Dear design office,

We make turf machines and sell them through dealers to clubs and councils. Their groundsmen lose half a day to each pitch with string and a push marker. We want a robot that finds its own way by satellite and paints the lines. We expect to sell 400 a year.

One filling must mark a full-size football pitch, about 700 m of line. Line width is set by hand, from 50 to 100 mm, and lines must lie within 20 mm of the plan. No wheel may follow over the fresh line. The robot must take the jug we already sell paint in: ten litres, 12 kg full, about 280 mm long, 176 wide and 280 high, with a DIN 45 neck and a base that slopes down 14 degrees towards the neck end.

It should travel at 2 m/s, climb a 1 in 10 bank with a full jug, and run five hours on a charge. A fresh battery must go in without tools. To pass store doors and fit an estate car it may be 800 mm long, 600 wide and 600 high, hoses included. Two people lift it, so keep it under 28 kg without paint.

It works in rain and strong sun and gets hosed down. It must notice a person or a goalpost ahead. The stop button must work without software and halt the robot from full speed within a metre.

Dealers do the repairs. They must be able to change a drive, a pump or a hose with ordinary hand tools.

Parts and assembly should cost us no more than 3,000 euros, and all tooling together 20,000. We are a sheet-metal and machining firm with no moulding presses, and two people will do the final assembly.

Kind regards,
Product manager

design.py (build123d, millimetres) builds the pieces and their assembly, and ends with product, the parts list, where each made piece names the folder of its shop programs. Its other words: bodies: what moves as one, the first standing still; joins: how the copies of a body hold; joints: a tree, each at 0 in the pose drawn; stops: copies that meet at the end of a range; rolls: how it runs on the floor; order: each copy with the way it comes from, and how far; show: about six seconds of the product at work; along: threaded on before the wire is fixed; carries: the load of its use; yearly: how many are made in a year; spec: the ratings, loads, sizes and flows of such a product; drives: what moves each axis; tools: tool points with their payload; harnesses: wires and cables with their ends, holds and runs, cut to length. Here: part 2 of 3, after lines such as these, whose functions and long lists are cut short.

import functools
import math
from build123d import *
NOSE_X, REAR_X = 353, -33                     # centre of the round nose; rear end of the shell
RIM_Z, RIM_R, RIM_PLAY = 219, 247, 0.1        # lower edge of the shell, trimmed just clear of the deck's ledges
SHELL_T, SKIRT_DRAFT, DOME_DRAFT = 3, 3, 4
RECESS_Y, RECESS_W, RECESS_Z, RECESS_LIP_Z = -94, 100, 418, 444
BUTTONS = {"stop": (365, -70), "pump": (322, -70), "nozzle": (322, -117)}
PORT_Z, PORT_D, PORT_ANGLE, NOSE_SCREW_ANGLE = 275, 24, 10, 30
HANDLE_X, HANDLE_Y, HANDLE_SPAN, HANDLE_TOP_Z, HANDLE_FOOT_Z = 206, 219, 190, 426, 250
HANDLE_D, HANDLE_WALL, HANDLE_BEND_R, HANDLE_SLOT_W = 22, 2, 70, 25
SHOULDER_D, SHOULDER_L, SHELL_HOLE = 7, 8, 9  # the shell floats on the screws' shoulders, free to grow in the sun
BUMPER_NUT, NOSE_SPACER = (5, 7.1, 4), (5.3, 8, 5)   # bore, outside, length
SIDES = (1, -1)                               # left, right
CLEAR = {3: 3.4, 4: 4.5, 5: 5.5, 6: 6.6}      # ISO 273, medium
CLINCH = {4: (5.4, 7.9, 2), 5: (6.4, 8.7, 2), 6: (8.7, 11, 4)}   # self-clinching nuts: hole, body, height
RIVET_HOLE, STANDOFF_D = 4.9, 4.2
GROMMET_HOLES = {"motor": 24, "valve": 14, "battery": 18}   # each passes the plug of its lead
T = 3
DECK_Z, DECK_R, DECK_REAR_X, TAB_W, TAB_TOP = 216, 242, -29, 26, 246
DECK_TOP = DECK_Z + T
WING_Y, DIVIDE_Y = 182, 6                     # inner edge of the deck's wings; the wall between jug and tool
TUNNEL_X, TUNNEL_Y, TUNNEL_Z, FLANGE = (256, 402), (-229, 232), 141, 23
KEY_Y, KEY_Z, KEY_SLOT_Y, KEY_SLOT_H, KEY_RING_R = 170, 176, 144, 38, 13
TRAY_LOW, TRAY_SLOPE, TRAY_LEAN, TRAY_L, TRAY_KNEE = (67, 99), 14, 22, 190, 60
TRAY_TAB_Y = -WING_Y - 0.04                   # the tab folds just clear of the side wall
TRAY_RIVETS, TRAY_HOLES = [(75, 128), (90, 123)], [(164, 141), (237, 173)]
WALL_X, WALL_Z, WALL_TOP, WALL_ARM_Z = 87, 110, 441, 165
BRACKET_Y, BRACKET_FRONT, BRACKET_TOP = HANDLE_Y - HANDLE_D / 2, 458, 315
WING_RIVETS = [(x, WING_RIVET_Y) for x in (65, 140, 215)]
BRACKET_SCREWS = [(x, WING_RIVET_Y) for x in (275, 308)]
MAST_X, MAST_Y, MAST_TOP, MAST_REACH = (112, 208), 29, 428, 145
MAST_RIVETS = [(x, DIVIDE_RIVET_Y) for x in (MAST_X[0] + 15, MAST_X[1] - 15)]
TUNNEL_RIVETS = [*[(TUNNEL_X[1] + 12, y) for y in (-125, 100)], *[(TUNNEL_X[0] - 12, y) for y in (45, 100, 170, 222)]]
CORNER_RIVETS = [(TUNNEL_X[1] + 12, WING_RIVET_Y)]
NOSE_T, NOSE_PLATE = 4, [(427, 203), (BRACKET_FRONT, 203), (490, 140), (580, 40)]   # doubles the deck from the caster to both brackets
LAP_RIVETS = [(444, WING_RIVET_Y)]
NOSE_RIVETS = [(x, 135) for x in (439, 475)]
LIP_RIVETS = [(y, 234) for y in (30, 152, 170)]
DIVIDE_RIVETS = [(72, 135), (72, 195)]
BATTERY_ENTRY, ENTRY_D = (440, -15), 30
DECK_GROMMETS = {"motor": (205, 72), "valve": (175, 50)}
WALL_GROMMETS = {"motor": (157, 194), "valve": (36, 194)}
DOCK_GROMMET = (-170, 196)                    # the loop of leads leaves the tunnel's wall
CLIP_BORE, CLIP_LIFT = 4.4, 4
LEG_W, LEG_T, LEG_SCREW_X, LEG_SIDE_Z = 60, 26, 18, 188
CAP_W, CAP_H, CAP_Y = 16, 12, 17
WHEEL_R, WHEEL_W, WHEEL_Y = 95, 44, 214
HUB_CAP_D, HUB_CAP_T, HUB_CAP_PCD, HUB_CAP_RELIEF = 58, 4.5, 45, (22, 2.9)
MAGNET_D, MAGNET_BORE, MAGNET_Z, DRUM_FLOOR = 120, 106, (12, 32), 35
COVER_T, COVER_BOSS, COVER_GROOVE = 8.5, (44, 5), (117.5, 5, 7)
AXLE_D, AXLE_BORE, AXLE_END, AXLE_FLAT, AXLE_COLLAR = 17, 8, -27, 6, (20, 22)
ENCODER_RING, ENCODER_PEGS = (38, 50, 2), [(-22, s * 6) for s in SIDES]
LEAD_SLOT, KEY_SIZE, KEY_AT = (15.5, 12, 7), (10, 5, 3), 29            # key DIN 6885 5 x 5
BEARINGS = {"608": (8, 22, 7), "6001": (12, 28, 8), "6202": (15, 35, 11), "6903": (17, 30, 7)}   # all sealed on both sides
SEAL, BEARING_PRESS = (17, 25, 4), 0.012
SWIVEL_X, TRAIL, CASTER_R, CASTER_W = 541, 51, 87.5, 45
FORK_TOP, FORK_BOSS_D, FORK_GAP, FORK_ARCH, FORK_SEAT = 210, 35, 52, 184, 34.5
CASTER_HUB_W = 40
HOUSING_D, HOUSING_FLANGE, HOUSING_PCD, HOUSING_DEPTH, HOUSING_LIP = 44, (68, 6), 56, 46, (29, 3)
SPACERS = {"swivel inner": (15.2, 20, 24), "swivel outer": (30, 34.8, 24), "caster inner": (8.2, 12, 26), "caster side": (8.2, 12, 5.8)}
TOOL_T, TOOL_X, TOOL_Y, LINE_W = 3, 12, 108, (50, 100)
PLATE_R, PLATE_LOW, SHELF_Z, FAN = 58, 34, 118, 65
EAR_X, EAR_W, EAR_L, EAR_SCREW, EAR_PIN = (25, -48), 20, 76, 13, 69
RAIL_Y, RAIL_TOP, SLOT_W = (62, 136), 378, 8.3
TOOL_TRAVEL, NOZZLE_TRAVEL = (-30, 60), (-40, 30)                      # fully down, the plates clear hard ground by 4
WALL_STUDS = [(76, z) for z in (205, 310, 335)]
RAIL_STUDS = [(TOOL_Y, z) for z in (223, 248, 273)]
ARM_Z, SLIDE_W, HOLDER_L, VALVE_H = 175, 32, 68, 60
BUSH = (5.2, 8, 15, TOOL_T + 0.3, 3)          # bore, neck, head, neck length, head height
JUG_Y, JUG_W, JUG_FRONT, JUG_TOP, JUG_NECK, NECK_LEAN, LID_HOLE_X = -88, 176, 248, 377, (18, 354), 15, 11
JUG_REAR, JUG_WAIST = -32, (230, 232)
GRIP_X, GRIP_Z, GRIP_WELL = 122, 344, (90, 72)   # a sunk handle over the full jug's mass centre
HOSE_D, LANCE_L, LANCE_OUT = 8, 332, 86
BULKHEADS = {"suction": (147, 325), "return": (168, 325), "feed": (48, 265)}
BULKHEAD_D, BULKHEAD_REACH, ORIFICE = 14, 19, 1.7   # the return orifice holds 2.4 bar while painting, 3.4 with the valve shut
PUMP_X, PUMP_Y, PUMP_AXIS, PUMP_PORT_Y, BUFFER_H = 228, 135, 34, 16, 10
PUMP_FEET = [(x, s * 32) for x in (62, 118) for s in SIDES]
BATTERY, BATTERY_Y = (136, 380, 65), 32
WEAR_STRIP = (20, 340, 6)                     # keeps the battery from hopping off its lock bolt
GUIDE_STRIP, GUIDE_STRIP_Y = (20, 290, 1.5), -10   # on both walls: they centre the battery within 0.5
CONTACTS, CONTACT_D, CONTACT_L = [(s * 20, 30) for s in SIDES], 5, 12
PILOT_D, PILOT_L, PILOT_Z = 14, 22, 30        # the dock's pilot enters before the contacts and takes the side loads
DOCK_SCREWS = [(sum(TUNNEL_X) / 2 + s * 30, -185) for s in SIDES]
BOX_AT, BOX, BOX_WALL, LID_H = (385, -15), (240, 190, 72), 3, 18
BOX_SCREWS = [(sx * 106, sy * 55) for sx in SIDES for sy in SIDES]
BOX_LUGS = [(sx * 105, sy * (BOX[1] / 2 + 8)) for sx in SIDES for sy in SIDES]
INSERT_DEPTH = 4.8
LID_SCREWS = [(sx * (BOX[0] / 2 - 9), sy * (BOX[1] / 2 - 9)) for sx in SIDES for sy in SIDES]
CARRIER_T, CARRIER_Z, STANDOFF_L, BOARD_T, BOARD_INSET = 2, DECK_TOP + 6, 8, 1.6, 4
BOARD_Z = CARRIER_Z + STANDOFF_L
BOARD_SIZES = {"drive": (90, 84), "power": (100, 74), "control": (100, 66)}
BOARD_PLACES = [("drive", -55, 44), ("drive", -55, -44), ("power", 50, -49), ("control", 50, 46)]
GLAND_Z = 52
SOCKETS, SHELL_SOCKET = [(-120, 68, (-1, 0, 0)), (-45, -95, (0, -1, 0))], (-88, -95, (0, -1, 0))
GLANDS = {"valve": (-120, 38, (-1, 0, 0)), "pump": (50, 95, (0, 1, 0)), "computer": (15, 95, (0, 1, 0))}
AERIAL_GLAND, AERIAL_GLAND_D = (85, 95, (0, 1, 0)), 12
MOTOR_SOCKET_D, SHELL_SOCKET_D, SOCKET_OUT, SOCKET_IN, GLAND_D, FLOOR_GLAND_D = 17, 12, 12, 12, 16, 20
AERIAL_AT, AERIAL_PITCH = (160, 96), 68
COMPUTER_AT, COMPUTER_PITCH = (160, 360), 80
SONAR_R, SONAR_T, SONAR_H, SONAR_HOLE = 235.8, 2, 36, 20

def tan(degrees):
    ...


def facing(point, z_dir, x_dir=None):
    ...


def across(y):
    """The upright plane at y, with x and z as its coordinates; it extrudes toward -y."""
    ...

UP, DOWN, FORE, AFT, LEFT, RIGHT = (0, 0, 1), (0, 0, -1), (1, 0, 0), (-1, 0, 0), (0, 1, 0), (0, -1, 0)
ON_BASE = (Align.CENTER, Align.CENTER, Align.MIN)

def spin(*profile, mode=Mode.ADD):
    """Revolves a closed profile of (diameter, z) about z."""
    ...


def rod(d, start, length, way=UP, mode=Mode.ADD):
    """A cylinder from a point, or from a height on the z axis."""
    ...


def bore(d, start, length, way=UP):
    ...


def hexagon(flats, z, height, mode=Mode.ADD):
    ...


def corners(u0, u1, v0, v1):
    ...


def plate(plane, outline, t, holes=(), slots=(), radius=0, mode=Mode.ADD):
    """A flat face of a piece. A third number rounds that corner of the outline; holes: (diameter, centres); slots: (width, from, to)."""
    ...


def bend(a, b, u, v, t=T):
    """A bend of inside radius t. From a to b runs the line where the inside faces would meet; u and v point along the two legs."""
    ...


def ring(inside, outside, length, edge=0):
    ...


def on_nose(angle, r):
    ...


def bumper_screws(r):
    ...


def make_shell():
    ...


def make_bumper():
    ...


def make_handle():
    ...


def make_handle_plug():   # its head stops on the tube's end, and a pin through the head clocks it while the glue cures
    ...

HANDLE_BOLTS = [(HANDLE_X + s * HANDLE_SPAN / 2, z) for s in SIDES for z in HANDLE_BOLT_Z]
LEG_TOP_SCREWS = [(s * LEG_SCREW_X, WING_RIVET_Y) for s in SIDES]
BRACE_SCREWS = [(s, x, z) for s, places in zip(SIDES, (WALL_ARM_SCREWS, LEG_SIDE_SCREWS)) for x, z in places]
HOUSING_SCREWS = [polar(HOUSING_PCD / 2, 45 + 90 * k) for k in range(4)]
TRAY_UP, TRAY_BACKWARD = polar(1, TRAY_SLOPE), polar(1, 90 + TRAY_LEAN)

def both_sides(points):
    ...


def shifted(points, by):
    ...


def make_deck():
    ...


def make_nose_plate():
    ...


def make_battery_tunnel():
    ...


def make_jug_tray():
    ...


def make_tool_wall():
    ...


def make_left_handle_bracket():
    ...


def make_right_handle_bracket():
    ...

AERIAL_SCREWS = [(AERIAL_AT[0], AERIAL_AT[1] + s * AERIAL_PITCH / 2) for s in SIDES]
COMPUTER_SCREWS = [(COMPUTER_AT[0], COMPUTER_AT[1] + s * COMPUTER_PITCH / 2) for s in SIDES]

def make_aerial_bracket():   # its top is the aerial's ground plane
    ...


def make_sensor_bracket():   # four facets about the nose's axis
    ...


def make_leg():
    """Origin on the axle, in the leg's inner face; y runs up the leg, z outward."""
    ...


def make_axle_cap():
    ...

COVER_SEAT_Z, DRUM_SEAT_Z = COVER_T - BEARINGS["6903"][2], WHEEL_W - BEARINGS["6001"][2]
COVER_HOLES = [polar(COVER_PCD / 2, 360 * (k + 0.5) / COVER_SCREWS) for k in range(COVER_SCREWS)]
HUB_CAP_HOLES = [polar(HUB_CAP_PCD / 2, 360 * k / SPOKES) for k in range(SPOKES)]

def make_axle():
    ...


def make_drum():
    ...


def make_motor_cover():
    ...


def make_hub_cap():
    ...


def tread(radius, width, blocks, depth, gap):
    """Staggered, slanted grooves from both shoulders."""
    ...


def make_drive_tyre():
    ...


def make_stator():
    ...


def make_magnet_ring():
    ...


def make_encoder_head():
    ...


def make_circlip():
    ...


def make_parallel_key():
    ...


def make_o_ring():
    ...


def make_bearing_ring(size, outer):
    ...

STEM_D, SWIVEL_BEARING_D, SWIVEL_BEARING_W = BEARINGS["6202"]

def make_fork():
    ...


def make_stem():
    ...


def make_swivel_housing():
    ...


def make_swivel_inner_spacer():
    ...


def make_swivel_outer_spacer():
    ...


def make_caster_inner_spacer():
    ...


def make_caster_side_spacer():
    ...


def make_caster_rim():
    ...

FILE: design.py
def make_caster_tyre():
    with BuildPart() as tyre:
        spin((108, -15), (116, -16), (116, -19), (132, -CASTER_W / 2), (2 * CASTER_R, -CASTER_W / 2), (2 * CASTER_R, CASTER_W / 2), (132, CASTER_W / 2), (116, 19), (116, 16), (108, 15))
        fillet(tyre.edges().filter_by(GeomType.CIRCLE).group_by(SortBy.RADIUS)[-1], 18)
        tread(CASTER_R, CASTER_W, 20, 2.5, 3)
        with Locations(*[(0, 0, s * (CASTER_W / 2 - 0.3)) for s in SIDES]):   # a rib round each side wall
            Torus(67.8, 1)
    return tyre.part


# ---- Spray tool

def travel_slot(studs, travel):
    (y, low), (_, high) = studs[0], studs[-1]
    return SLOT_W, (y, low - travel[1]), (y, high - travel[0])


def on_ears(along, line=LINE_W[1]):
    return [(TOOL_X + s * x, TOOL_Y + s * (line / 2 - along)) for s in SIDES for x in EAR_X]


def make_tool_rail():
    t, (y0, y1) = TOOL_T, RAIL_Y
    inside, top, half = WALL_X - t, SHELF_Z + t, LINE_W[1] / 2 + t
    rear = TOOL_X - PLATE_R
    with BuildPart() as rail:
        plate(Plane.YZ.offset(inside), [(y0, top + t), (y1 - 2 * t, top + t), (y1 - 2 * t, RAIL_TOP), (y0, RAIL_TOP, 6)], t, [(5, RAIL_STUDS)], [travel_slot(WALL_STUDS, TOOL_TRAVEL)])
        bend((inside, y1 - t, top + 10), (inside, y1 - t, RAIL_TOP), RIGHT, AFT, t)
        plate(across(y1), [(inside - t, top + 10), (inside - t, RAIL_TOP), (inside - 14, RAIL_TOP, 5), (inside - 14, top + 10, 5)], t)
        bend((inside, y0, top), (inside, y1 - 2 * t, top), AFT, UP, t)
        plate(Plane.XY.offset(SHELF_Z), [(inside - t, y0), (inside - t, y1 - 2 * t), (inside - 10, y1 - 2 * t), (inside - 19, TOOL_Y + half, 4), (rear, TOOL_Y + half, 6),
                                         (rear, TOOL_Y - half, 6), (inside - 19, TOOL_Y - half, 4), (inside - 10, y0)], t,
              slots=[(30, (TOOL_X, TOOL_Y - 22), (TOOL_X, TOOL_Y + 22)),
                     *[(5.3, a, b) for along in (EAR_SCREW, EAR_PIN) for a, b in zip(*[on_ears(along, w) for w in LINE_W])]])
    return rail.part


def make_nozzle_slide():
    t, y0, y1 = TOOL_T, TOOL_Y - SLIDE_W / 2, TOOL_Y + SLIDE_W / 2
    inside, slot = WALL_X - 2 * t, travel_slot(RAIL_STUDS, NOZZLE_TRAVEL)
    top = slot[2][1] + 12
    with BuildPart() as slide:
        plate(Plane.YZ.offset(inside), [(y0, ARM_Z + 2 * t), (y1, ARM_Z + 2 * t), (y1, top, 6), (y0, top, 6)], t, slots=[slot])
        bend((inside, y0, ARM_Z + t), (inside, y1, ARM_Z + t), AFT, UP, t)
        plate(Plane.XY.offset(ARM_Z), [(inside - t, y0), (inside - t, y1), (TOOL_X - 17, y1, 10), (TOOL_X - 17, y0, 10)], t, [(10, [(TOOL_X, TOOL_Y)])])   # passes G1/8
    return slide.part


def make_guide_plate():
    """Origin under the rail's shelf, in the plate's inner face."""
    t, centre = TOOL_T, PLATE_LOW + PLATE_R - SHELF_Z
    with BuildPart() as guide:
        with BuildSketch(across(t)):
            with BuildLine():
                Polyline((PLATE_R, centre), (PLATE_R, -2 * t), (-PLATE_R, -2 * t), (-PLATE_R, centre))
                ThreePointArc((-PLATE_R, centre), (0, centre - PLATE_R), (PLATE_R, centre))
            make_face()
        extrude(amount=t)
        for x in EAR_X:
            a, b = x - EAR_W / 2, x + EAR_W / 2
            bend((a, 0, -t), (b, 0, -t), RIGHT, DOWN, t)
            plate(Plane.XY.offset(-t), [(a, -t), (b, -t), (b, -EAR_L, 5), (a, -EAR_L, 5)], t, [(CLINCH[5][0], [(x, -EAR_SCREW)]), (5, [(x, -EAR_PIN)])])
    return guide.part


def make_guide_bush():
    inside, neck, head, length, height = BUSH
    with BuildPart() as bush:
        spin((inside, 0), (neck, 0), (neck, length), (head, length), (head, length + height), (inside, length + height))
    return bush.part


# ---- Boards and their carrier

def board_holes(kind):
    w, h = (v / 2 - BOARD_INSET for v in BOARD_SIZES[kind])
    return corners(-w, w, -h, h)


STANDOFFS = [p for kind, x, y in BOARD_PLACES for p in shifted(board_holes(kind), (x, y))]
FLOOR_ENTRY = shifted([BATTERY_ENTRY], (-BOX_AT[0], -BOX_AT[1]))[0]


def bare_board(kind):
    with BuildPart() as board:
        Box(*BOARD_SIZES[kind], BOARD_T, align=ON_BASE)
        with Locations(*board_holes(kind)):
            Hole(1.6)
    return board.part


def make_drive_board():
    return bare_board("drive")


def make_power_board():
    return bare_board("power")


def make_control_board():
    return bare_board("control")


def make_board_carrier():
    w, h = BOX[0] / 2 - 5, BOX[1] / 2 - 6
    with BuildPart() as carrier:
        plate(Plane.XY, corners(-w, w, -h, h), CARRIER_T, [(STANDOFF_D, STANDOFFS), (CLEAR[4], BOX_SCREWS), (ENTRY_D, [FLOOR_ENTRY])])
        for x, y in LID_SCREWS:
            plate(Plane.XY, corners(x - 6.5, x + 6.5, y - 6.5, y + 6.5), CARRIER_T, radius=2, mode=Mode.SUBTRACT)
    return carrier.part


# ---- Paint circuit

LID = Pos(JUG_NECK[0], JUG_Y, JUG_NECK[1]) * Rot(0, -NECK_LEAN, 0)
LID_TOP, ELBOW_LEG, PUSH_IN = 22, 24, 15
LANCE_ELBOW = LID * Pos(-LID_HOLE_X, 0, LANCE_OUT + ELBOW_LEG - PUSH_IN) * Rot(0, 0, 70)
STRAINER = Pos(12, 4, 436) * Rot(-27, 0, 0)
STRAINER_H, STRAINER_PORT = 42, facing((0, 0, 29), (0, -0.8, -0.6))
STRAINER_ELBOW = STRAINER * Pos(0, 0, STRAINER_H + ELBOW_LEG) * Rot(0, 0, 90)
HOSE_TIE = Plane((20, 94, 484), x_dir=(0, 0.6, 0.8), z_dir=(0.25, 0.8, -0.6)).location


def spot(place, point, way=UP):
    """A point and a direction of a placed piece, in the robot's frame."""
    at = (place * Pos(point)).position
    return at, (place * Pos(Vector(point) + Vector(way))).position - at


def bulkhead_mouth(name, depth=0):
    y, z = BULKHEADS[name]
    return Vector(WALL_X - BULKHEAD_REACH, y, z + ELBOW_LEG - depth)


def hose(start, *through, end):
    """Polyurethane hose 8 x 6, straight where it sits in its fittings; each stop is a point and a direction."""
    (a, leave), (b, arrive) = [(Vector(p), Vector(way).normalized()) for p, way in (start, end)]
    stops = [(a + leave * (PUSH_IN + 1), leave), *through, (b - arrive * (PUSH_IN + 1), arrive)]
    with BuildPart() as tube:
        with BuildLine():
            Line(a, stops[0][0])
            for (p, u), (q, v) in zip(stops, stops[1:]):
                p, q = Vector(p), Vector(q)
                reach = 0.36 * (q - p).length
                Bezier(p, p + Vector(u).normalized() * reach, q - Vector(v).normalized() * reach, q)
            Line(stops[-1][0], b)
        with BuildSketch(Plane(a, z_dir=leave)):
            Circle(HOSE_D / 2)
            Circle(HOSE_D / 2 - 1, mode=Mode.SUBTRACT)
        sweep()
    return tube.part


def make_strainer_hose():
    at, way = spot(STRAINER * STRAINER_PORT, (0, 0, 26 - PUSH_IN))
    return hose(spot(LANCE_ELBOW, (ELBOW_LEG - PUSH_IN, 0, 0), FORE), end=(at, -way))


def make_suction_hose():
    return hose(spot(STRAINER_ELBOW, (ELBOW_LEG - PUSH_IN, 0, 0), FORE), spot(HOSE_TIE, (-HOSE_D / 2 - 0.1, 0, 0)), end=(bulkhead_mouth("suction", PUSH_IN), DOWN))


def make_return_hose():
    return hose(spot(LID, (LID_HOLE_X, 0, LID_TOP - PUSH_IN)), ((18, -83, 440), (-0.05, 0.2, 1)), ((12, 8, 519), LEFT), spot(HOSE_TIE, (HOSE_D / 2 + 0.1, 0, 0)),
                end=(bulkhead_mouth("return", PUSH_IN), DOWN))


def make_hose_tie():
    with BuildPart() as tie:
        with BuildSketch(Plane.XY.offset(-2)):
            SlotCenterToCenter(HOSE_D + 0.2, HOSE_D + 2.4)
            with Locations((HOSE_D + 3, 0)):
                Rectangle(5, 5)
            SlotCenterToCenter(HOSE_D + 0.2, HOSE_D + 0.04, mode=Mode.SUBTRACT)
        extrude(amount=4)
    return tie.part


def make_suction_tube():
    return ring(HOSE_D - 2, HOSE_D, LANCE_L)


def make_elbow():
    with BuildPart() as elbow:
        rod(16, 8, ELBOW_LEG + 8, DOWN)
        fillet(elbow.edges().sort_by(Axis.Z)[-1], 3)
        rod(15, (0, 0, 0), ELBOW_LEG, FORE)
        for way, d in ((DOWN, 6), (FORE, 5)):
            bore(d, Vector(way) * -2, ELBOW_LEG, way)
            bore(HOSE_D, Vector(way) * (ELBOW_LEG - PUSH_IN), PUSH_IN, way)
    return elbow.part


def make_strainer():
    way = STRAINER_PORT.z_axis.direction
    with BuildPart() as strainer:
        spin((0, 0), (24, 0), (30, 4), (30, 15), (33, 15), (33, 20), (28, 20), (28, 36), (18, STRAINER_H), (HOSE_D, STRAINER_H), (HOSE_D, STRAINER_H + PUSH_IN), (0, STRAINER_H + PUSH_IN))
        rod(14, STRAINER_PORT.position, 26, way)
        spin((0, 4), (18, 4), (18, 34), (5, 36), (5, 60), (0, 60), mode=Mode.SUBTRACT)
        bore(5, STRAINER_PORT.position, 26, way)
        bore(HOSE_D, STRAINER_PORT.position + way * (26 - PUSH_IN), PUSH_IN, way)
    return strainer.part


def make_bulkhead_elbow(tube, orifice=None):
    """Origin in the wall's rear face; z points aft and x up."""
    with BuildPart() as fitting:
        rod(BULKHEAD_D, -18, 18 + BULKHEAD_REACH + 8)
        hexagon(17, 0, 4)
        rod(13, (0, 0, BULKHEAD_REACH), ELBOW_LEG, FORE)
        bore(tube - 2, -18, 20 + BULKHEAD_REACH)
        if orifice:
            spin(*corners(orifice, tube, 0, 1.5))
        bore(tube - 2.5, (0, 0, BULKHEAD_REACH), ELBOW_LEG, FORE)
        bore(tube, (ELBOW_LEG - PUSH_IN, 0, BULKHEAD_REACH), PUSH_IN, FORE)
    return fitting.part


def jug_body(inset):
    (x, z, _), (neck_x, neck_z) = Vector(TRAY_LOW) + TRAY_UP, JUG_NECK
    with BuildPart() as body:
        with BuildSketch(across(JUG_Y)) as side:
            Polygon((x, z), (JUG_FRONT, z + (JUG_FRONT - x) * tan(TRAY_SLOPE)), (JUG_FRONT, JUG_TOP), (neck_x + (JUG_TOP - neck_z) / tan(NECK_LEAN), JUG_TOP),
                    (JUG_REAR, neck_z - (neck_x - JUG_REAR) * tan(NECK_LEAN)), (JUG_REAR, JUG_WAIST[1]), (x - (JUG_WAIST[0] - z) * tan(TRAY_LEAN), JUG_WAIST[0]), align=None)
            fillet(side.vertices(), 18)
            if inset:
                offset(amount=-inset)
        extrude(amount=JUG_W / 2 - inset, both=True)
        fillet([e for f in body.faces().filter_by(Axis.Y) for e in f.edges()], 14 - inset)
        u, v = (size / 2 + inset for size in GRIP_WELL)
        plate(Plane.XY.offset(GRIP_Z - inset), corners(GRIP_X - u, GRIP_X + u, JUG_Y - v, JUG_Y + v), 50, radius=15 + inset, mode=Mode.SUBTRACT)
    return body.part


def make_jug():
    with BuildPart() as jug:
        add(jug_body(0))
        plate(across(JUG_Y + 11), corners(GRIP_X - 60, GRIP_X + 60, GRIP_Z - 10, JUG_TOP + 1), 22, radius=12)
        plate(across(JUG_Y + 11), corners(GRIP_X - 42, GRIP_X + 42, GRIP_Z + 1, JUG_TOP - 8), 22, radius=10, mode=Mode.SUBTRACT)
        rod(45, spot(LID, (0, 0, -1))[0], LID_TOP - 2, LID.z_axis.direction)   # DIN 45 neck
        add(jug_body(1.2), mode=Mode.SUBTRACT)
        bore(38, spot(LID, (0, 0, -5))[0], 30, LID.z_axis.direction)
    return jug.part


def make_lid_collar():   # it turns alone, so the hoses stay in the lid
    with BuildPart() as collar:
        spin((45, 3), (52, 3), (51, LID_TOP + 2), (38, LID_TOP + 2), (38, LID_TOP), (45, LID_TOP))
    return collar.part


def make_jug_lid():
    with BuildPart() as lid:
        spin((44, LID_TOP - 3), (44, LID_TOP), (0, LID_TOP), (0, LID_TOP - 6), (36, LID_TOP - 6), (37.5, LID_TOP - 3))
        for s in SIDES:
            rod(13, (s * LID_HOLE_X, 0, LID_TOP - 12), 10)
            bore(HOSE_D, (s * LID_HOLE_X, 0, 0), LID_TOP)
        bore(1.5, (0, 12, 0), LID_TOP)   # vent
    return lid.part


def make_pump():
    """Origin under the head's end face, level with the feet."""
    with BuildPart() as pump:
        plate(Plane.YZ, corners(-30, 30, PUMP_AXIS - 30, PUMP_AXIS + 30), 48, radius=12)
        rod(48, (48, 0, PUMP_AXIS), 95, FORE)
        rod(20, (22, 0, PUMP_AXIS + 30), 16)   # spring cap of the bypass valve
        plate(Plane.XY, corners(52, 128, -39, 39), 3, [(CLEAR[4], PUMP_FEET)], radius=7)
        plate(Plane.XY, corners(56, 124, -12, 12), 15)
        rod(14, (0, PUMP_PORT_Y, PUMP_AXIS), 18, AFT)
        bore(6, (-18, PUMP_PORT_Y, PUMP_AXIS), 40, FORE)
        bore(HOSE_D, (0, -PUMP_PORT_Y, PUMP_AXIS), PUSH_IN, FORE)
        bore(42, (PUSH_IN, 0, PUMP_AXIS), 10, FORE)
    return pump.part


def make_tee():
    with BuildPart() as tee:
        rod(HOSE_D, (0, 0, 0), PUSH_IN, FORE)
        rod(15, (0, 0, 0), 34, AFT)
        rod(14, (-12, 0, 0), ELBOW_LEG)
        bore(5, (-34, 0, 0), 34 + PUSH_IN, FORE)
        bore(4, (-12, 0, 0), ELBOW_LEG)
    return tee.part


G_EIGHTH, HOLDER_STUD = 9.73, 12   # ISO 228 G1/8


def make_valve():
    with BuildPart() as valve:
        spin((G_EIGHTH, 0), (26, 0), (26, 14), (31, 14), (31, 52), (22, 54), (22, VALVE_H), (G_EIGHTH, VALVE_H), (G_EIGHTH, VALVE_H - 10), (3, VALVE_H - 10), (3, 10), (G_EIGHTH, 10))
        plate(Plane.XY.offset(28), corners(-30, -12, -8, 8), 22, radius=2)
    return valve.part


def make_valve_connector():
    with BuildPart() as connector:
        spin((0, -7), (G_EIGHTH, -7), (G_EIGHTH, 0), (13, 0), (13, 20), (0, 20))
        hexagon(16, 0, 7)
        bore(4, -7, 27)
    return connector.part


def make_nozzle_holder():
    with BuildPart() as holder:
        spin((0, -HOLDER_L), (16, -HOLDER_L), (16, 12 - HOLDER_L), (13, 12 - HOLDER_L), (13, 0), (G_EIGHTH, 0), (G_EIGHTH, HOLDER_STUD), (0, HOLDER_STUD))
        hexagon(17, -6, 6)
        bore(4, -HOLDER_L, HOLDER_L + HOLDER_STUD)
    return holder.part


def make_nozzle():
    with BuildPart() as nozzle:
        spin((4, 0), (15, 0), (15, -2), (11.8, -2), (11.8, -8), (9, -10), (1, -10), (1, -7), (4, -5))
        plate(Plane.XY.offset(-10), corners(-0.7, 0.7, -7, 7), 1.5, mode=Mode.SUBTRACT)
    return nozzle.part


def make_nozzle_cap():
    with BuildPart() as cap:
        hexagon(21, -5, 14)
        spin((0, -5), (12, -5), (12, -2), (16, -2), (16, 9), (0, 9), mode=Mode.SUBTRACT)
    return cap.part


# ---- Bought electrics

BATTERY_SCREWS = [facing((s * 55, BATTERY[1] / 2 - 2, z), LEFT) for s in SIDES for z in (6, BATTERY[2] - 6)]


def make_battery():
    """Origin in the middle of its underside."""
    w, length, h = BATTERY
    with BuildPart() as battery:
        plate(across(length / 2), corners(-w / 2, w / 2, 0, h), length, radius=8)
        for z0, z1 in ((8, 24), (38, h - 6)):   # hollows above and below the grip
            plate(across(length / 2), corners(18 - w / 2, w / 2 - 18, z0, z1), 22, radius=5, mode=Mode.SUBTRACT)
        lock = (w / 2, KEY_Y - BATTERY_Y, KEY_Z - TUNNEL_Z - T)
        rod(22, lock, 3, FORE)
        bore(12, Vector(lock) + (3, 0, 0), 20, AFT)
        bore(15, Vector(lock) - (14, 0, 0), 3, AFT)
        bore(8, (0, lock[1], 0), 20)
        for x, z in CONTACTS:
            bore(CONTACT_D, (x, -length / 2, z), CONTACT_L + 2, LEFT)
        bore(PILOT_D, (0, -length / 2, PILOT_Z), PILOT_L + 2, LEFT)
        chamfer([e for mouth in battery.faces().sort_by(Axis.Y)[0].inner_wires() for e in mouth.edges()], 1)
        rod(14, (-41, length / 2 - 22, 49), 18, LEFT)   # cap of the charging socket
        with Locations(*BATTERY_SCREWS):
            Hole(1.5, 10)
            Cylinder(3.2, 2, align=ON_BASE, mode=Mode.SUBTRACT)
    return battery.part


def make_wear_strip(w, length, t):
    with BuildPart() as strip:
        plate(Plane.YZ.offset(-w / 2), [(-length / 2, 0), (-length / 2, -t), (length / 2 - 15, -t), (length / 2, -t / 6), (length / 2, 0)], w)
    return strip.part


def make_lock_bolt():
    with BuildPart() as bolt:
        rod(8, -T - 1, 16 + T)
    return bolt.part


def make_battery_key():
    with BuildPart() as key:
        rod(12, (0, 0, 0), 20, AFT)
        rod(15, (-17, 0, 0), 3, AFT)
        plate(across(1), corners(-1, 4, -4, 4), 2)
        plate(across(2.5), corners(3, 25, -11, 11), 5, [(5, [(19, 0)])], radius=6)
    return key.part


def make_key_ring():
    with BuildPart() as key_ring:
        Torus(KEY_RING_R, 0.8)
    return key_ring.part


def make_spare_key():
    """Origin in its eye; it hangs blade down."""
    with BuildPart() as key:
        plate(across(2.5), corners(-11, 11, -16, 6), 5, [(5, [(0, 0)])], radius=6)
        plate(across(1), [(-4, -15), (-4, -48), (0, -52), (4, -48), (4, -15)], 2)
    return key.part


DOCK_Y = BATTERY_Y - BATTERY[1] / 2


def make_dock():
    with BuildPart() as dock:
        plate(across(0), corners(-50, 50, 0, 60), 44, radius=5)
        rod(PILOT_D - 0.1, (0, 0, PILOT_Z), PILOT_L, LEFT)
        chamfer(dock.edges().sort_by(Axis.Y)[-1], 4)
        for x, z in CONTACTS:
            bore(CONTACT_D, (x, 0, z), CONTACT_L, RIGHT)
            bore(CONTACT_D + 3, (x, -CONTACT_L, z), 3, LEFT)
        for s, (_, y) in zip(SIDES, DOCK_SCREWS):
            bore(5, (s * 30, y - DOCK_Y, 0), 12)
    return dock.part


def make_dock_contact():
    with BuildPart() as contact:
        rod(CONTACT_D, (0, -CONTACT_L, 0), 2 * CONTACT_L, LEFT)
        rod(CONTACT_D + 3, (0, -CONTACT_L, 0), 3, LEFT)
        chamfer(contact.edges().sort_by(Axis.Y)[-1], 1)
    return contact.part


def box_half(height, screw_hole):
    w, h = BOX[0] / 2, BOX[1] / 2
    plate(Plane.XY, corners(-w, w, -h, h), height, radius=8)
    plate(Plane.XY.offset(BOX_WALL), corners(BOX_WALL - w, w - BOX_WALL, BOX_WALL - h, h - BOX_WALL), height, radius=12, mode=Mode.SUBTRACT)
    for x, y in LID_SCREWS:
        rod(11, (x, y, 0), height)
        bore(screw_hole, (x, y, height), LID_H, DOWN)


def make_box():
    with BuildPart() as box:
        box_half(BOX[2], 4)
        for x, y in BOX_SCREWS:
            rod(11, (x, y, 0), CARRIER_Z - DECK_TOP)
            bore(4, (x, y, CARRIER_Z - DECK_TOP), INSERT_DEPTH, DOWN)
        for x, y in BOX_LUGS:
            plate(Plane.XY, [(x - 7, 0.9 * y), (x + 7, 0.9 * y), (x + 7, y + math.copysign(6, y), 5), (x - 7, y + math.copysign(6, y), 5)], BOX_WALL, [(CLEAR[4], [(x, y)])])
        bore(FLOOR_GLAND_D + 0.2, (*FLOOR_ENTRY, 0), BOX_WALL)
        for d, places in ((GLAND_D, GLANDS.values()), (AERIAL_GLAND_D, [AERIAL_GLAND]), (MOTOR_SOCKET_D, SOCKETS), (SHELL_SOCKET_D, [SHELL_SOCKET])):
            for x, y, out in places:
                bore(d + 0.2, (x, y, GLAND_Z), BOX_WALL, -Vector(out))
    return box.part


def make_box_lid():
    with BuildPart() as lid:
        box_half(LID_H, CLEAR[4])
    return lid.part


def make_gland(cable, d=GLAND_D, flats=19):
    with BuildPart() as gland:
        spin((0, -8), (d, -8), (d, 5.5), (flats + 1.7, 5.5), (flats + 1.7, 16.5), (d, 22), (0, 22))
        hexagon(flats, 0, 3.5)
        bore(cable, -8, 30)
    return gland.part


def make_socket(d):
    """Origin in the wall's outer face; the flange lies inside."""
    with BuildPart() as socket:
        rod(d, -SOCKET_IN, SOCKET_IN + SOCKET_OUT)
        rod(d + 5, -BOX_WALL, 3, DOWN)
        spin(*corners(d - 6, d - 3, SOCKET_OUT - 10, SOCKET_OUT), mode=Mode.SUBTRACT)
    return socket.part


def make_grommet(lead):
    hole = GROMMET_HOLES[lead]
    with BuildPart() as grommet:
        spin((10, -2), (hole - 0.5, -2), (hole + 2, 0), (hole, 0), (hole, T), (hole + 2, T), (hole - 0.5, T + 2), (10, T + 2), (9.5, T), (9.5, 0))
    return grommet.part


def make_cable_clip():
    """The cable runs along z; the adhesive foot faces -x."""
    with BuildPart() as clip:
        plate(Plane.YZ.offset(-CLIP_LIFT), corners(-8, 8, -8, 8), 1.5, radius=2)
        rod(CLIP_BORE + 2.4, -3, 6)
        bore(CLIP_BORE, -3, 6)
        plate(Plane.XY.offset(-3), corners(0, 5, -1, 1), 6, mode=Mode.SUBTRACT)
    return clip.part


def make_aerial():
    with BuildPart() as aerial:
        plate(Plane.XY, corners(-30, 30, -29, 29), 22, radius=12)
        fillet(aerial.faces().sort_by(Axis.Z)[-1].edges(), 7)
        plate(Plane.XY, corners(-8, 8, -41, 41), 4, [(CLEAR[4], [(0, s * AERIAL_PITCH / 2) for s in SIDES])], radius=5)
    return aerial.part


def make_computer():
    """On its back; x forward, y down."""
    with BuildPart() as computer:
        plate(Plane.XY, corners(-42, 42, -33, 33), 26, radius=4)
        plate(Plane.XY, corners(-14, 14, -47, 47), 2, [(CLEAR[4], [(0, s * COMPUTER_PITCH / 2) for s in SIDES])], radius=4)
        for y in (-22, 0):   # stub aerials for the mobile network and the tablet
            rod(9, (42, y, 13), 55, FORE)
    return computer.part


def make_sonar():
    with BuildPart() as sonar:
        spin((0, -20), (16, -20), (16, 4), (0, 4))
    return sonar.part


def make_sonar_sleeve():
    with BuildPart() as sleeve:
        spin((15.4, -SONAR_T - 3), (22, -SONAR_T - 3), (23, -SONAR_T), (SONAR_HOLE, -SONAR_T), (SONAR_HOLE, 0), (PORT_D - 0.2, 0), (PORT_D - 0.2, 8.5), (19, 8.5), (15.4, 4))
    return sleeve.part


BUTTON_DEPTH = 32


def make_button_body(collar):
    with BuildPart() as body:
        spin((0, -BUTTON_DEPTH), (19, -BUTTON_DEPTH), (19, -13), (22, -13), (22, 0), (29.5, 0), (29, collar), (22.2, collar), (22.2, 1), (0, 1))
    return body.part


def make_stop_head():
    with BuildPart() as head:
        spin((0, 4), (22, 4), (22, 13), (38, 15), (38, 19), (31, 23), (0, 25))
    return head.part


def make_button_cap():
    with BuildPart() as cap:
        spin((0, 4), (22, 4), (22, 18), (28, 18), (28, 22), (26, 23), (0, 23))
    return cap.part


# ---- Fasteners

PITCH = {3: 0.5, 4: 0.7, 5: 0.8, 6: 1, 8: 1.25, 10: 1.5, 16: 2}


def make_screw(standard, d, length):
    with BuildPart() as screw:
        rod(d, -length, length)
        if standard == "ISO7380":
            head, top = {3: 5.7, 4: 7.6, 5: 9.5, 6: 10.5, 8: 14}[d], 0.55 * d
            spin((0, 0), (head, 0), (head, 0.15 * top), (0.82 * head, 0.6 * top), (0.8 * d, top), (0, top))
        elif standard == "ISO4762":
            top = d
            rod({4: 7, 6: 10}[d], 0, top)
        else:
            top = 0
            spin((0, 0), (2.24 * d, 0), (d, -0.62 * d), (0, -0.62 * d))
        hexagon({3: 2, 4: 2.5, 5: 3, 6: 4, 8: 5}[d] * (1.22 if standard == "ISO4762" else 1), top, -0.4 * d, Mode.SUBTRACT)
    return screw.part

def make_shoulder_screw():   # sizes of DIN 923 M5
    with BuildPart() as screw:
        spin((0, -SHOULDER_L - 7), (5, -SHOULDER_L - 7), (5, -SHOULDER_L), (SHOULDER_D, -SHOULDER_L), (SHOULDER_D, 0), (11, 0), (11, 2.2), (10, 2.7), (0, 2.7))
        hexagon(3, 2.7, -2.5, Mode.SUBTRACT)
    return screw.part


def make_nut(d, flats, height, insert=0):
    with BuildPart() as nut:
        hexagon(flats, 0, height)
        if insert:
            rod(0.9 * flats, height, insert)
        bore(d, 0, height + insert)
    return nut.part


def make_clinch_nut(d):
    hole, body, height = CLINCH[d]
    with BuildPart() as nut:
        spin((d, -0.9), (hole, -0.9), (hole, 0), (body, 0), (body, height), (d, height))
    return nut.part


def make_stud():
    with BuildPart() as stud:
        rod(5, 0, 16)
    return stud.part


def make_rivet(grip):
    with BuildPart() as rivet:
        spin((0, 1), (3, 1), (3, 2), (6.5, 1.6), (9.5, 0.7), (9.5, 0), (4.8, 0), (4.8, -grip), (7, -grip), (7, -grip - 2), (4.5, -grip - 5), (0, -grip - 5))
    return rivet.part


def make_solid_rivet(grip):
    with BuildPart() as rivet:
        head = [(0, 2.4), (3.5, 2), (6, 1), (7, 0), (4, 0)]
        spin(*head, *[(d, -grip - z) for d, z in head[::-1]])
    return rivet.part


def make_spring_pin():
    with BuildPart() as pin:
        add(ring(3, 5, 2 * TOOL_T, 0.4))
        plate(Plane.XY, corners(-0.4, 0.4, 0, 3), 2 * TOOL_T, mode=Mode.SUBTRACT)
    return pin.part


def make_buffer():
    with BuildPart() as buffer:
        rod(15, 0, BUFFER_H)
        rod(4, -6, BUFFER_H + 16)
    return buffer.part


def make_star_knob():
    with BuildPart() as knob:
        rod(14, 0, 12)
        with BuildSketch(Plane.XY.offset(12)):
            Circle(12.5)
            with PolarLocations(14, 7):
                Circle(4, mode=Mode.SUBTRACT)
        extrude(amount=8)
        bore(5, 0, 14)
    return knob.part


def make_thumb_screw():
    with BuildPart() as screw:
        spin((0, -8), (5, -8), (5, 0), (10, 0), (10, 7.5), (20, 7.5), (20, 11.5), (0, 11.5))
    return screw.part


# ---- Places

HOME = Location()
WHEELS = [facing((0, s * WHEEL_Y, WHEEL_R), (0, s, 0), DOWN) for s in SIDES]
ROTORS = [w * Rot(0, 0, -18) for w in WHEELS]
SWIVEL = Pos(SWIVEL_X, 0, DECK_TOP)
CASTER = facing((SWIVEL_X - TRAIL, 0, CASTER_R), LEFT, DOWN)
ENCLOSURE, PUMP, ARM = Pos(*BOX_AT, DECK_TOP), Pos(PUMP_X, PUMP_Y, DECK_TOP + BUFFER_H), Pos(TOOL_X, TOOL_Y, ARM_Z)
TUNNEL = Pos(sum(TUNNEL_X) / 2, 0, TUNNEL_Z + T)
GLAND_AT = {name: ENCLOSURE * facing((x, y, GLAND_Z), out, UP) for name, (x, y, out) in GLANDS.items()}
*SOCKET_AT, SHELL_SOCKET_AT, AERIAL_GLAND_AT = [ENCLOSURE * facing((x, y, GLAND_Z), out, UP) for x, y, out in (*SOCKETS, SHELL_SOCKET, AERIAL_GLAND)]
FLOOR_GLAND = facing((*BATTERY_ENTRY, DECK_TOP), DOWN)
BULKHEAD_AT = {name: facing((WALL_X, y, z), AFT, UP) for name, (y, z) in BULKHEADS.items()}
BUTTON_AT = {name: Pos(x, y, RECESS_Z) for name, (x, y) in BUTTONS.items()}
BOARD_AT = [Pos(BOX_AT[0] + x, BOX_AT[1] + y, BOARD_Z) for _, x, y in BOARD_PLACES]
SWIVEL_BEARING_Z = (0, HOUSING_DEPTH - SWIVEL_BEARING_W)
CASTER_BEARING_Z = (CASTER_HUB_W / 2 - BEARINGS["608"][2], -CASTER_HUB_W / 2)
GUIDES = [facing((x, y, z), AFT) for x, studs in ((WALL_X, WALL_STUDS), (WALL_X - TOOL_T, RAIL_STUDS)) for y, z in studs[::2]]
KNOBS = [facing((WALL_X - TOOL_T, *WALL_STUDS[1]), AFT), facing((WALL_X - 2 * TOOL_T, *RAIL_STUDS[1]), AFT)]
CLIPS = [facing((x, y + CLIP_LIFT, z), UP, LEFT) for x, y, z in ((0, T - WING_Y, LEG_SIDE_Z), (DECK_GROMMETS["valve"][0], MAST_Y + T, 264))]
BUMPER_SEAT = DECK_R - T + BUMPER_NUT[2] + SHOULDER_L   # the heads sink 1 into the rubber
KEY_SEAT = Pos(sum(TUNNEL_X) / 2 + BATTERY[0] / 2 + 3, KEY_Y, KEY_Z)
KEY_RING = KEY_SEAT * Pos(19, 0, -KEY_RING_R - 1.4)
NOSE_SEAT = RIM_R - (PORT_Z - RIM_Z) * tan(SKIRT_DRAFT) + 1.6   # over a 2 mm rubber washer, squeezed by a fifth

if __name__ == "__main__":
    handle, leg, axle_cap, axle, drum, motor_cover, hub_cap = make_handle(), make_leg(), make_axle_cap(), make_axle(), make_drum(), make_motor_cover(), make_hub_cap()
    guide_plate, guide_bush, drive_board, side_spacer = make_guide_plate(), make_guide_bush(), make_drive_board(), make_caster_side_spacer()
    drive_tyre, stator, magnet_ring, elbow = make_drive_tyre(), make_stator(), make_magnet_ring(), make_elbow()
    screw, nut, clinch, rivet, washer, bearing = map(functools.cache, (make_screw, make_nut, make_clinch_nut, make_rivet, ring, make_bearing_ring))
    stud, handle_plug = make_stud(), make_handle_plug()
    assembly = Compound(children=[
        HOME * make_deck(),  # Deck-1
        HOME * make_nose_plate(),  # Nose plate-1
        HOME * make_battery_tunnel(),  # Battery tunnel-1
        HOME * make_jug_tray(),  # Jug tray-1
        HOME * make_tool_wall(),  # Tool wall-1
        HOME * make_left_handle_bracket(),  # Left handle bracket-1
        HOME * make_right_handle_bracket(),  # Right handle bracket-1
        HOME * make_aerial_bracket(),  # Aerial bracket-1
        *[facing((x, y, DECK_TOP), UP) * rivet(2 * T) for x, y in TUNNEL_RIVETS],  # Tunnel rivet
        *[Pos(x, y, DECK_TOP) * rivet(T + NOSE_T) for x, y in both_sides(NOSE_RIVETS)],  # Nose rivet
        *[Pos(x, y, DECK_TOP + T) * rivet(2 * T + NOSE_T) for x, y in both_sides(LAP_RIVETS)],  # Lap rivet
        *[facing((x, TRAY_TAB_Y - T, z), RIGHT) * make_solid_rivet(2 * T) for x, z in TRAY_RIVETS],  # Tab rivet
        *[Pos(x, y, DECK_TOP + T) * rivet(3 * T) for x, y in both_sides(CORNER_RIVETS)],  # Corner rivet
        *[Pos(x, y, DECK_TOP + T) * rivet(2 * T) for x, y in WING_RIVETS],  # Bracket rivet
        *[Pos(x, y, DECK_TOP + T) * rivet(3 * T) for x, y in both_sides(WING_RIVETS)[3:] + MAST_RIVETS],  # Tray rivet
        *[facing((WALL_X, y, z), AFT) * rivet(2 * T) for y, z in LIP_RIVETS],  # Wall rivet
        *[facing((x, DIVIDE_Y - T, z), RIGHT) * rivet(2 * T) for x, z in DIVIDE_RIVETS],  # Flange rivet
        *[p * washer(*BUMPER_NUT) for p in bumper_screws(DECK_R - T)],  # Bumper nut
        *[facing((x, y, DECK_Z - NOSE_T), DOWN) * clinch(6) for x, y in shifted(HOUSING_SCREWS, (SWIVEL_X, 0))],  # Housing nut
        *[facing((x, y, DECK_Z), DOWN) * clinch(6) for x, y in both_sides(BRACKET_SCREWS)],  # Bracket nut
        *[Pos(x, y, DECK_TOP + T) * screw("ISO4762", 6, 10) for x, y in both_sides(BRACKET_SCREWS)],  # Bracket screw
        *[facing((x, y, DECK_Z), DOWN) * clinch(4) for x, y in shifted(BOX_LUGS, BOX_AT) + shifted(PUMP_FEET, (PUMP_X, PUMP_Y))],  # Deck nut
        *[facing((x, s * (BRACKET_Y - T), z), (0, -s, 0)) * clinch(6) for s in SIDES for x, z in HANDLE_BOLTS],  # Handle nut
        *[Pos(HANDLE_X, s * HANDLE_Y, HANDLE_FOOT_Z) * handle for s in SIDES],  # Handle
        *[Pos(x, s * HANDLE_Y, HANDLE_FOOT_Z) * handle_plug for s in SIDES for x, _ in HANDLE_BOLTS[::2]],  # Handle plug
        *[facing((x, s * (HANDLE_Y + HANDLE_D / 2), z), (0, s, 0)) * screw("ISO7380", 6, 30) for s in SIDES for x, z in HANDLE_BOLTS],  # Handle screw
        *[facing((0, s * WING_Y, WHEEL_R), (0, s, 0), (-s, 0, 0)) * leg for s in SIDES],  # Leg
        *[Pos(x, y, DECK_TOP + T) * screw("ISO4762", 6, 20) for x, y in both_sides(LEG_TOP_SCREWS)],  # Leg screw
        *[facing((x, s * (WING_Y - T), z), (0, -s, 0)) * screw("ISO7380", 5, 12) for s, x, z in BRACE_SCREWS],  # Brace screw
        *[Pos(0, s * (WING_Y + CAP_Y), WHEEL_R - AXLE_FLAT - CAP_H) * axle_cap for s in SIDES],  # Axle cap
        *[facing((e * LEG_SCREW_X, s * (WING_Y + CAP_Y), WHEEL_R - AXLE_FLAT - CAP_H), DOWN) * screw("ISO7380", 6, 25) for s in SIDES for e in SIDES],  # Axle screw
        *[w * axle for w in WHEELS],  # Axle
        *[w * Pos(AXLE_D / 2 - KEY_SIZE[2], 0, KEY_AT) * make_parallel_key() for w in WHEELS],  # Stator key
        *[w * stator for w in WHEELS],  # Stator
        *[w * Pos(0, 0, COVER_T + 3) * make_encoder_head() for w in WHEELS],  # Encoder head
        *[w * Pos(0, 0, COVER_T) * washer(*ENCODER_RING) for w in WHEELS],  # Encoder ring
        *[w * Pos(0, 0, MAGNET_Z[0]) * magnet_ring for w in WHEELS],  # Magnet ring
        *[w * drum for w in ROTORS],  # Drum
        *[w * motor_cover for w in ROTORS],  # Motor cover
        *[w * Pos(0, 0, COVER_SEAT_Z) * bearing("6903", False) for w in WHEELS],  # Cover bearing inner
        *[w * Pos(0, 0, COVER_SEAT_Z) * bearing("6903", True) for w in WHEELS],  # Cover bearing outer
        *[w * Pos(0, 0, DRUM_SEAT_Z) * bearing("6001", False) for w in WHEELS],  # Drum bearing inner
        *[w * Pos(0, 0, DRUM_SEAT_Z) * bearing("6001", True) for w in WHEELS],  # Drum bearing outer
        *[w * Pos(0, 0, WHEEL_W) * make_circlip() for w in WHEELS],  # Axle circlip
        *[w * Pos(0, 0, -SEAL[2]) * washer(SEAL[0], SEAL[1] + 0.3, SEAL[2], 0.3) for w in WHEELS],  # Shaft seal
        *[w * Pos(0, 0, sum(COVER_GROOVE[1:]) / 2) * make_o_ring() for w in WHEELS],  # Cover seal
        *[w * Pos(p) * Rot(180, 0, 0) * screw("ISO7380", 4, 12) for w in ROTORS for p in COVER_HOLES],  # Cover screw
        *[w * Pos(0, 0, WHEEL_W / 2) * drive_tyre for w in WHEELS],  # Drive tyre
        *[w * Pos(0, 0, WHEEL_W) * hub_cap for w in ROTORS],  # Hub cap
        *[w * Pos(p.X, p.Y, WHEEL_W + HUB_CAP_T) * screw("ISO10642", 3, 8) for w in ROTORS for p in HUB_CAP_HOLES],  # Hub cap screw
        SWIVEL * make_swivel_housing(),  # Swivel housing-1
        *[SWIVEL * Pos(p.X, p.Y, HOUSING_FLANGE[1]) * screw("ISO4762", 6, 16) for p in HOUSING_SCREWS],  # Housing screw
        *[SWIVEL * Pos(0, 0, z) * bearing("6202", False) for z in SWIVEL_BEARING_Z],  # Swivel bearing inner
        *[SWIVEL * Pos(0, 0, z) * bearing("6202", True) for z in SWIVEL_BEARING_Z],  # Swivel bearing outer
        SWIVEL * Pos(0, 0, SWIVEL_BEARING_W) * make_swivel_inner_spacer(),  # Swivel inner spacer-1
        SWIVEL * Pos(0, 0, SWIVEL_BEARING_W) * make_swivel_outer_spacer(),  # Swivel outer spacer-1
        Pos(SWIVEL_X, 0, FORK_TOP) * make_stem(),  # Stem-1
        SWIVEL * Pos(0, 0, HOUSING_DEPTH) * washer(10.5, 20, 2),  # Stem washer-1
        SWIVEL * Pos(0, 0, HOUSING_DEPTH + 2) * nut(10, 16, 8.4, 3),  # Stem nut-1
        Pos(SWIVEL_X, 0, 0) * make_fork(),  # Fork-1
        CASTER * make_caster_rim(),  # Caster rim-1
        CASTER * make_caster_tyre(),  # Caster tyre-1
        *[CASTER * Pos(0, 0, z) * bearing("608", False) for z in CASTER_BEARING_Z],  # Caster bearing inner
        *[CASTER * Pos(0, 0, z) * bearing("608", True) for z in CASTER_BEARING_Z],  # Caster bearing outer
        CASTER * Pos(0, 0, -CASTER_BEARING_Z[0]) * make_caster_inner_spacer(),  # Caster inner spacer-1
        *[CASTER * Pos(0, 0, z) * side_spacer for z in (CASTER_HUB_W / 2, -CASTER_HUB_W / 2 - SPACERS["caster side"][2])],  # Caster side spacer
        CASTER * facing((0, 0, -FORK_SEAT), DOWN) * screw("ISO7380", 8, 80),  # Caster bolt-1
        CASTER * Pos(0, 0, FORK_SEAT) * nut(8, 13, 6.8, 2.4),  # Caster nut-1
        *[facing((WALL_X + T, y, z), AFT) * stud for y, z in WALL_STUDS],  # Wall stud
        *[facing((WALL_X, y, z), AFT) * stud for y, z in RAIL_STUDS],  # Rail stud
        HOME * make_tool_rail(),  # Tool rail-1
        HOME * make_nozzle_slide(),  # Nozzle slide-1
        *[p * guide_bush for p in GUIDES],  # Guide bush
        *[p * Pos(0, 0, BUSH[3] + BUSH[4]) * nut(5, 8, 4.7, 1.5) for p in GUIDES],  # Guide nut
        *[p * make_star_knob() for p in KNOBS],  # Clamp knob
        *[facing((TOOL_X, TOOL_Y + s * LINE_W[1] / 2, SHELF_Z), UP, (s, 0, 0)) * guide_plate for s in SIDES],  # Guide plate
        *[facing((x, y, SHELF_Z - TOOL_T), DOWN) * clinch(5) for x, y in on_ears(EAR_SCREW)],  # Plate nut
        *[Pos(x, y, SHELF_Z - TOOL_T) * make_spring_pin() for x, y in on_ears(EAR_PIN)],  # Plate pin
        *[Pos(x, y, SHELF_Z + TOOL_T) * make_thumb_screw() for x, y in on_ears(EAR_SCREW)],  # Thumb screw
        ARM * make_nozzle_holder(),  # Nozzle holder-1
        ARM * Pos(0, 0, -HOLDER_L) * make_nozzle(),  # Nozzle-1
        ARM * Pos(0, 0, -HOLDER_L) * make_nozzle_cap(),  # Nozzle cap-1
        ARM * Pos(0, 0, TOOL_T) * make_valve(),  # Valve-1
        ARM * Pos(0, 0, TOOL_T + VALVE_H) * make_valve_connector(),  # Valve connector-1
        *[PUMP * Pos(x, y, -BUFFER_H) * make_buffer() for x, y in PUMP_FEET],  # Pump mount
        PUMP * make_pump(),  # Pump-1
        *[PUMP * Pos(x, y, 3) * nut(4, 7, 3.2, 1.8) for x, y in PUMP_FEET],  # Pump nut
        PUMP * Pos(0, -PUMP_PORT_Y, PUMP_AXIS) * make_tee(),  # Tee-1
        BULKHEAD_AT["suction"] * make_bulkhead_elbow(HOSE_D),  # Suction bulkhead-1
        BULKHEAD_AT["return"] * make_bulkhead_elbow(HOSE_D, ORIFICE),  # Return restrictor-1
        BULKHEAD_AT["feed"] * make_bulkhead_elbow(6),  # Feed bulkhead-1
        *[p * Pos(0, 0, -T - 4) * nut(BULKHEAD_D, 17, 4) for p in BULKHEAD_AT.values()],  # Bulkhead nut
        HOME * make_jug(),  # Paint jug-1
        LID * make_jug_lid(),  # Jug lid-1
        LID * make_lid_collar(),  # Lid collar-1
        LID * Pos(-LID_HOLE_X, 0, LANCE_OUT - LANCE_L) * make_suction_tube(),  # Suction tube-1
        *[p * elbow for p in (LANCE_ELBOW, STRAINER_ELBOW)],  # Hose elbow
        STRAINER * make_strainer(),  # Strainer-1
        HOME * make_strainer_hose(),  # Strainer hose-1
        HOME * make_suction_hose(),  # Suction hose-1
        HOME * make_return_hose(),  # Return hose-1
        HOSE_TIE * make_hose_tie(),  # Hose tie-1
        TUNNEL * Pos(0, DOCK_Y, 0) * make_dock(),  # Battery dock-1
        *[TUNNEL * Pos(x, DOCK_Y, z) * make_dock_contact() for x, z in CONTACTS],  # Dock contact
        *[facing((x, y, TUNNEL_Z), DOWN) * screw("ISO7380", 5, 14) for x, y in DOCK_SCREWS],  # Dock screw
        Pos(sum(TUNNEL_X) / 2, BATTERY_Y, DECK_Z) * make_wear_strip(*WEAR_STRIP),  # Wear strip-1
        *[facing((x + s * T, GUIDE_STRIP_Y, KEY_Z), (-s, 0, 0), (0, 0, s)) * make_wear_strip(*GUIDE_STRIP) for x, s in zip(TUNNEL_X, SIDES)],  # Guide strip
        TUNNEL * Pos(0, BATTERY_Y, 0) * make_battery(),  # Battery-1
        *[TUNNEL * Pos(0, BATTERY_Y, 0) * p * screw("ISO7380", 3, 8) for p in BATTERY_SCREWS],  # Battery screw
        TUNNEL * Pos(0, KEY_Y, 0) * make_lock_bolt(),  # Lock bolt-1
        KEY_SEAT * make_battery_key(),  # Battery key-1
        KEY_RING * Rot(0, 90, 0) * make_key_ring(),  # Key ring-1
        KEY_RING * Pos(0, 0, -KEY_RING_R - 1.4) * make_spare_key(),  # Spare key-1
        Pos(*DECK_GROMMETS["valve"], DECK_Z) * make_grommet("valve"),  # Deck grommet-1
        facing((WALL_X, *WALL_GROMMETS["valve"]), FORE) * make_grommet("valve"),  # Wall grommet-1
        *[p * make_grommet("motor") for p in (Pos(*DECK_GROMMETS["motor"], DECK_Z), facing((WALL_X, *WALL_GROMMETS["motor"]), FORE))],  # Wheel lead grommet
        facing((TUNNEL_X[1] - T, *DOCK_GROMMET), FORE) * make_grommet("battery"),  # Tunnel grommet-1
        *[p * make_cable_clip() for p in CLIPS],  # Cable clip
        ENCLOSURE * make_box(),  # Electronics box-1
        ENCLOSURE * Pos(0, 0, BOX[2] + LID_H) * Rot(180, 0, 0) * make_box_lid(),  # Box lid-1
        *[ENCLOSURE * Pos(x, y, BOX[2] + LID_H) * screw("ISO7380", 4, 30) for x, y in LID_SCREWS],  # Lid screw
        *[p * make_gland(4.8) for p in GLAND_AT.values()],  # Cable gland
        *[p * Pos(0, 0, -BOX_WALL - 4) * nut(GLAND_D, 20, 4) for p in GLAND_AT.values()],  # Gland nut
        AERIAL_GLAND_AT * make_gland(3, AERIAL_GLAND_D, 15),  # Aerial gland-1
        AERIAL_GLAND_AT * Pos(0, 0, -BOX_WALL - 4) * nut(AERIAL_GLAND_D, 17, 4),  # Aerial gland nut-1
        FLOOR_GLAND * make_gland(7.8, FLOOR_GLAND_D, 24),  # Battery gland-1
        FLOOR_GLAND * Pos(0, 0, -BOX_WALL - 5) * nut(FLOOR_GLAND_D, 24, 5),  # Battery gland nut-1
        *[p * make_socket(MOTOR_SOCKET_D) for p in SOCKET_AT],  # Motor socket
        *[p * nut(MOTOR_SOCKET_D, 20, 3) for p in SOCKET_AT],  # Socket nut
        SHELL_SOCKET_AT * make_socket(SHELL_SOCKET_D),  # Shell socket-1
        SHELL_SOCKET_AT * nut(SHELL_SOCKET_D, 15, 3),  # Shell socket nut-1
        *[ENCLOSURE * Pos(x, y, BOX_WALL) * screw("ISO7380", 4, 8) for x, y in BOX_LUGS],  # Box screw
        Pos(*BOX_AT, CARRIER_Z) * make_board_carrier(),  # Board carrier-1
        *[Pos(x, y, CARRIER_Z + CARRIER_T) * screw("ISO7380", 4, 6) for x, y in shifted(BOX_SCREWS, BOX_AT)],  # Carrier screw
        *[Pos(x, y, CARRIER_Z) * washer(3, STANDOFF_D, STANDOFF_L) for x, y in shifted(STANDOFFS, BOX_AT)],  # Standoff
        *[p * drive_board for p in BOARD_AT[:2]],  # Drive board
        BOARD_AT[2] * make_power_board(),  # Power board-1
        BOARD_AT[3] * make_control_board(),  # Control board-1
        *[Pos(x, y, BOARD_Z + BOARD_T) * screw("ISO7380", 3, 6) for x, y in shifted(STANDOFFS, BOX_AT)],  # Board screw
        Pos(*AERIAL_AT, MAST_TOP) * make_aerial(),  # Satellite aerial-1
        *[facing((x, y, MAST_TOP - T), DOWN) * clinch(4) for x, y in AERIAL_SCREWS],  # Aerial nut
        *[Pos(x, y, MAST_TOP + 4) * screw("ISO7380", 4, 10) for x, y in AERIAL_SCREWS],  # Aerial screw
        facing((COMPUTER_AT[0], MAST_Y + T, COMPUTER_AT[1]), LEFT, FORE) * make_computer(),  # Computer-1
        *[facing((x, MAST_Y, z), RIGHT) * clinch(4) for x, z in COMPUTER_SCREWS],  # Computer nut
        *[facing((x, MAST_Y + T + 2, z), LEFT) * screw("ISO7380", 4, 8) for x, z in COMPUTER_SCREWS],  # Computer screw
        HOME * make_shell(),  # Shell-1
        Pos(NOSE_X, 0, PORT_Z) * make_sensor_bracket(),  # Sensor bracket-1
        *[p * Rot(180, 0, 0) * clinch(5) for p in on_nose(NOSE_SCREW_ANGLE, SONAR_R - SONAR_T)],  # Nose nut
        *[p * washer(*NOSE_SPACER) for p in on_nose(NOSE_SCREW_ANGLE, SONAR_R)],  # Nose spacer
        *[p * washer(5.3, 15, 2) for p in on_nose(NOSE_SCREW_ANGLE, NOSE_SEAT - 2)],  # Nose seal
        *[p * washer(5.3, 15, 1.2) for p in on_nose(NOSE_SCREW_ANGLE, NOSE_SEAT)],  # Nose washer
        *[p * screw("ISO7380", 5, 16) for p in on_nose(NOSE_SCREW_ANGLE, NOSE_SEAT + 1.2)],  # Nose screw
        *[p * make_sonar_sleeve() for p in on_nose(PORT_ANGLE, SONAR_R)],  # Sensor sleeve
        *[p * make_sonar() for p in on_nose(PORT_ANGLE, SONAR_R)],  # Ultrasonic sensor
        BUTTON_AT["stop"] * make_button_body(8),  # Stop button-1
        BUTTON_AT["stop"] * make_stop_head(),  # Stop head-1
        BUTTON_AT["pump"] * make_button_body(15),  # Pump button-1
        BUTTON_AT["pump"] * make_button_cap(),  # Pump button cap-1
        BUTTON_AT["nozzle"] * make_button_body(15),  # Nozzle button-1
        BUTTON_AT["nozzle"] * make_button_cap(),  # Nozzle button cap-1
        *[p * Pos(0, 0, -SHELL_T - 6) * nut(22, 27, 6) for p in BUTTON_AT.values()],  # Button nut
        HOME * make_bumper(),  # Bumper-1
        *[p * make_shoulder_screw() for p in bumper_screws(BUMPER_SEAT)],  # Bumper screw
    ])


# ---- Product

def made(material, finish, *names):
    return {n: {"folder": n.lower().replace(" ", "_"), "material": material, "finish": finish} for n in names}


def unit(name, material, finish, grams, *threads):
    return {"bought": name, "material": material, "finish": finish, "grams": grams, **({"threads": list(threads)} if threads else {})}


def thread(male, d, start, length, way=UP, pitch=None):
    start = Vector(start if isinstance(start, tuple) else (0, 0, start))
    return {"male": male, "d": d, "pitch": pitch or PITCH[d], "from": xyz(start), "to": xyz(start + Vector(way) * length)}


def xyz(point):
    return [round(v, 4) + 0.0 for v in Vector(point)]


def copies(name, last, first=1):
    return [f"{name}-{k}" for k in range(first, last + 1)]


def share(name, each, side):
    """The copies on the left (side 1) or on the right (side 2)."""
    return copies(name, each * side, each * (side - 1) + 1)


def put(names, way=None, travel=40):
    return {"put": [names] if isinstance(names, str) else names, **({"from": xyz(way), "travel": travel} if way else {})}


def put_each(name, places, sign=1, travel=30, first=1):
    return [put(f"{name}-{k}", p.z_axis.direction * sign, travel) for k, p in enumerate(places, first)]


def aside(name, steps, way, travel):
    return [{"group": name, "steps": steps}, put("@" + name, way, travel)]


def joined(names, to, how):
    return [[n, to, how] for n in ([names] if isinstance(names, str) else names)]
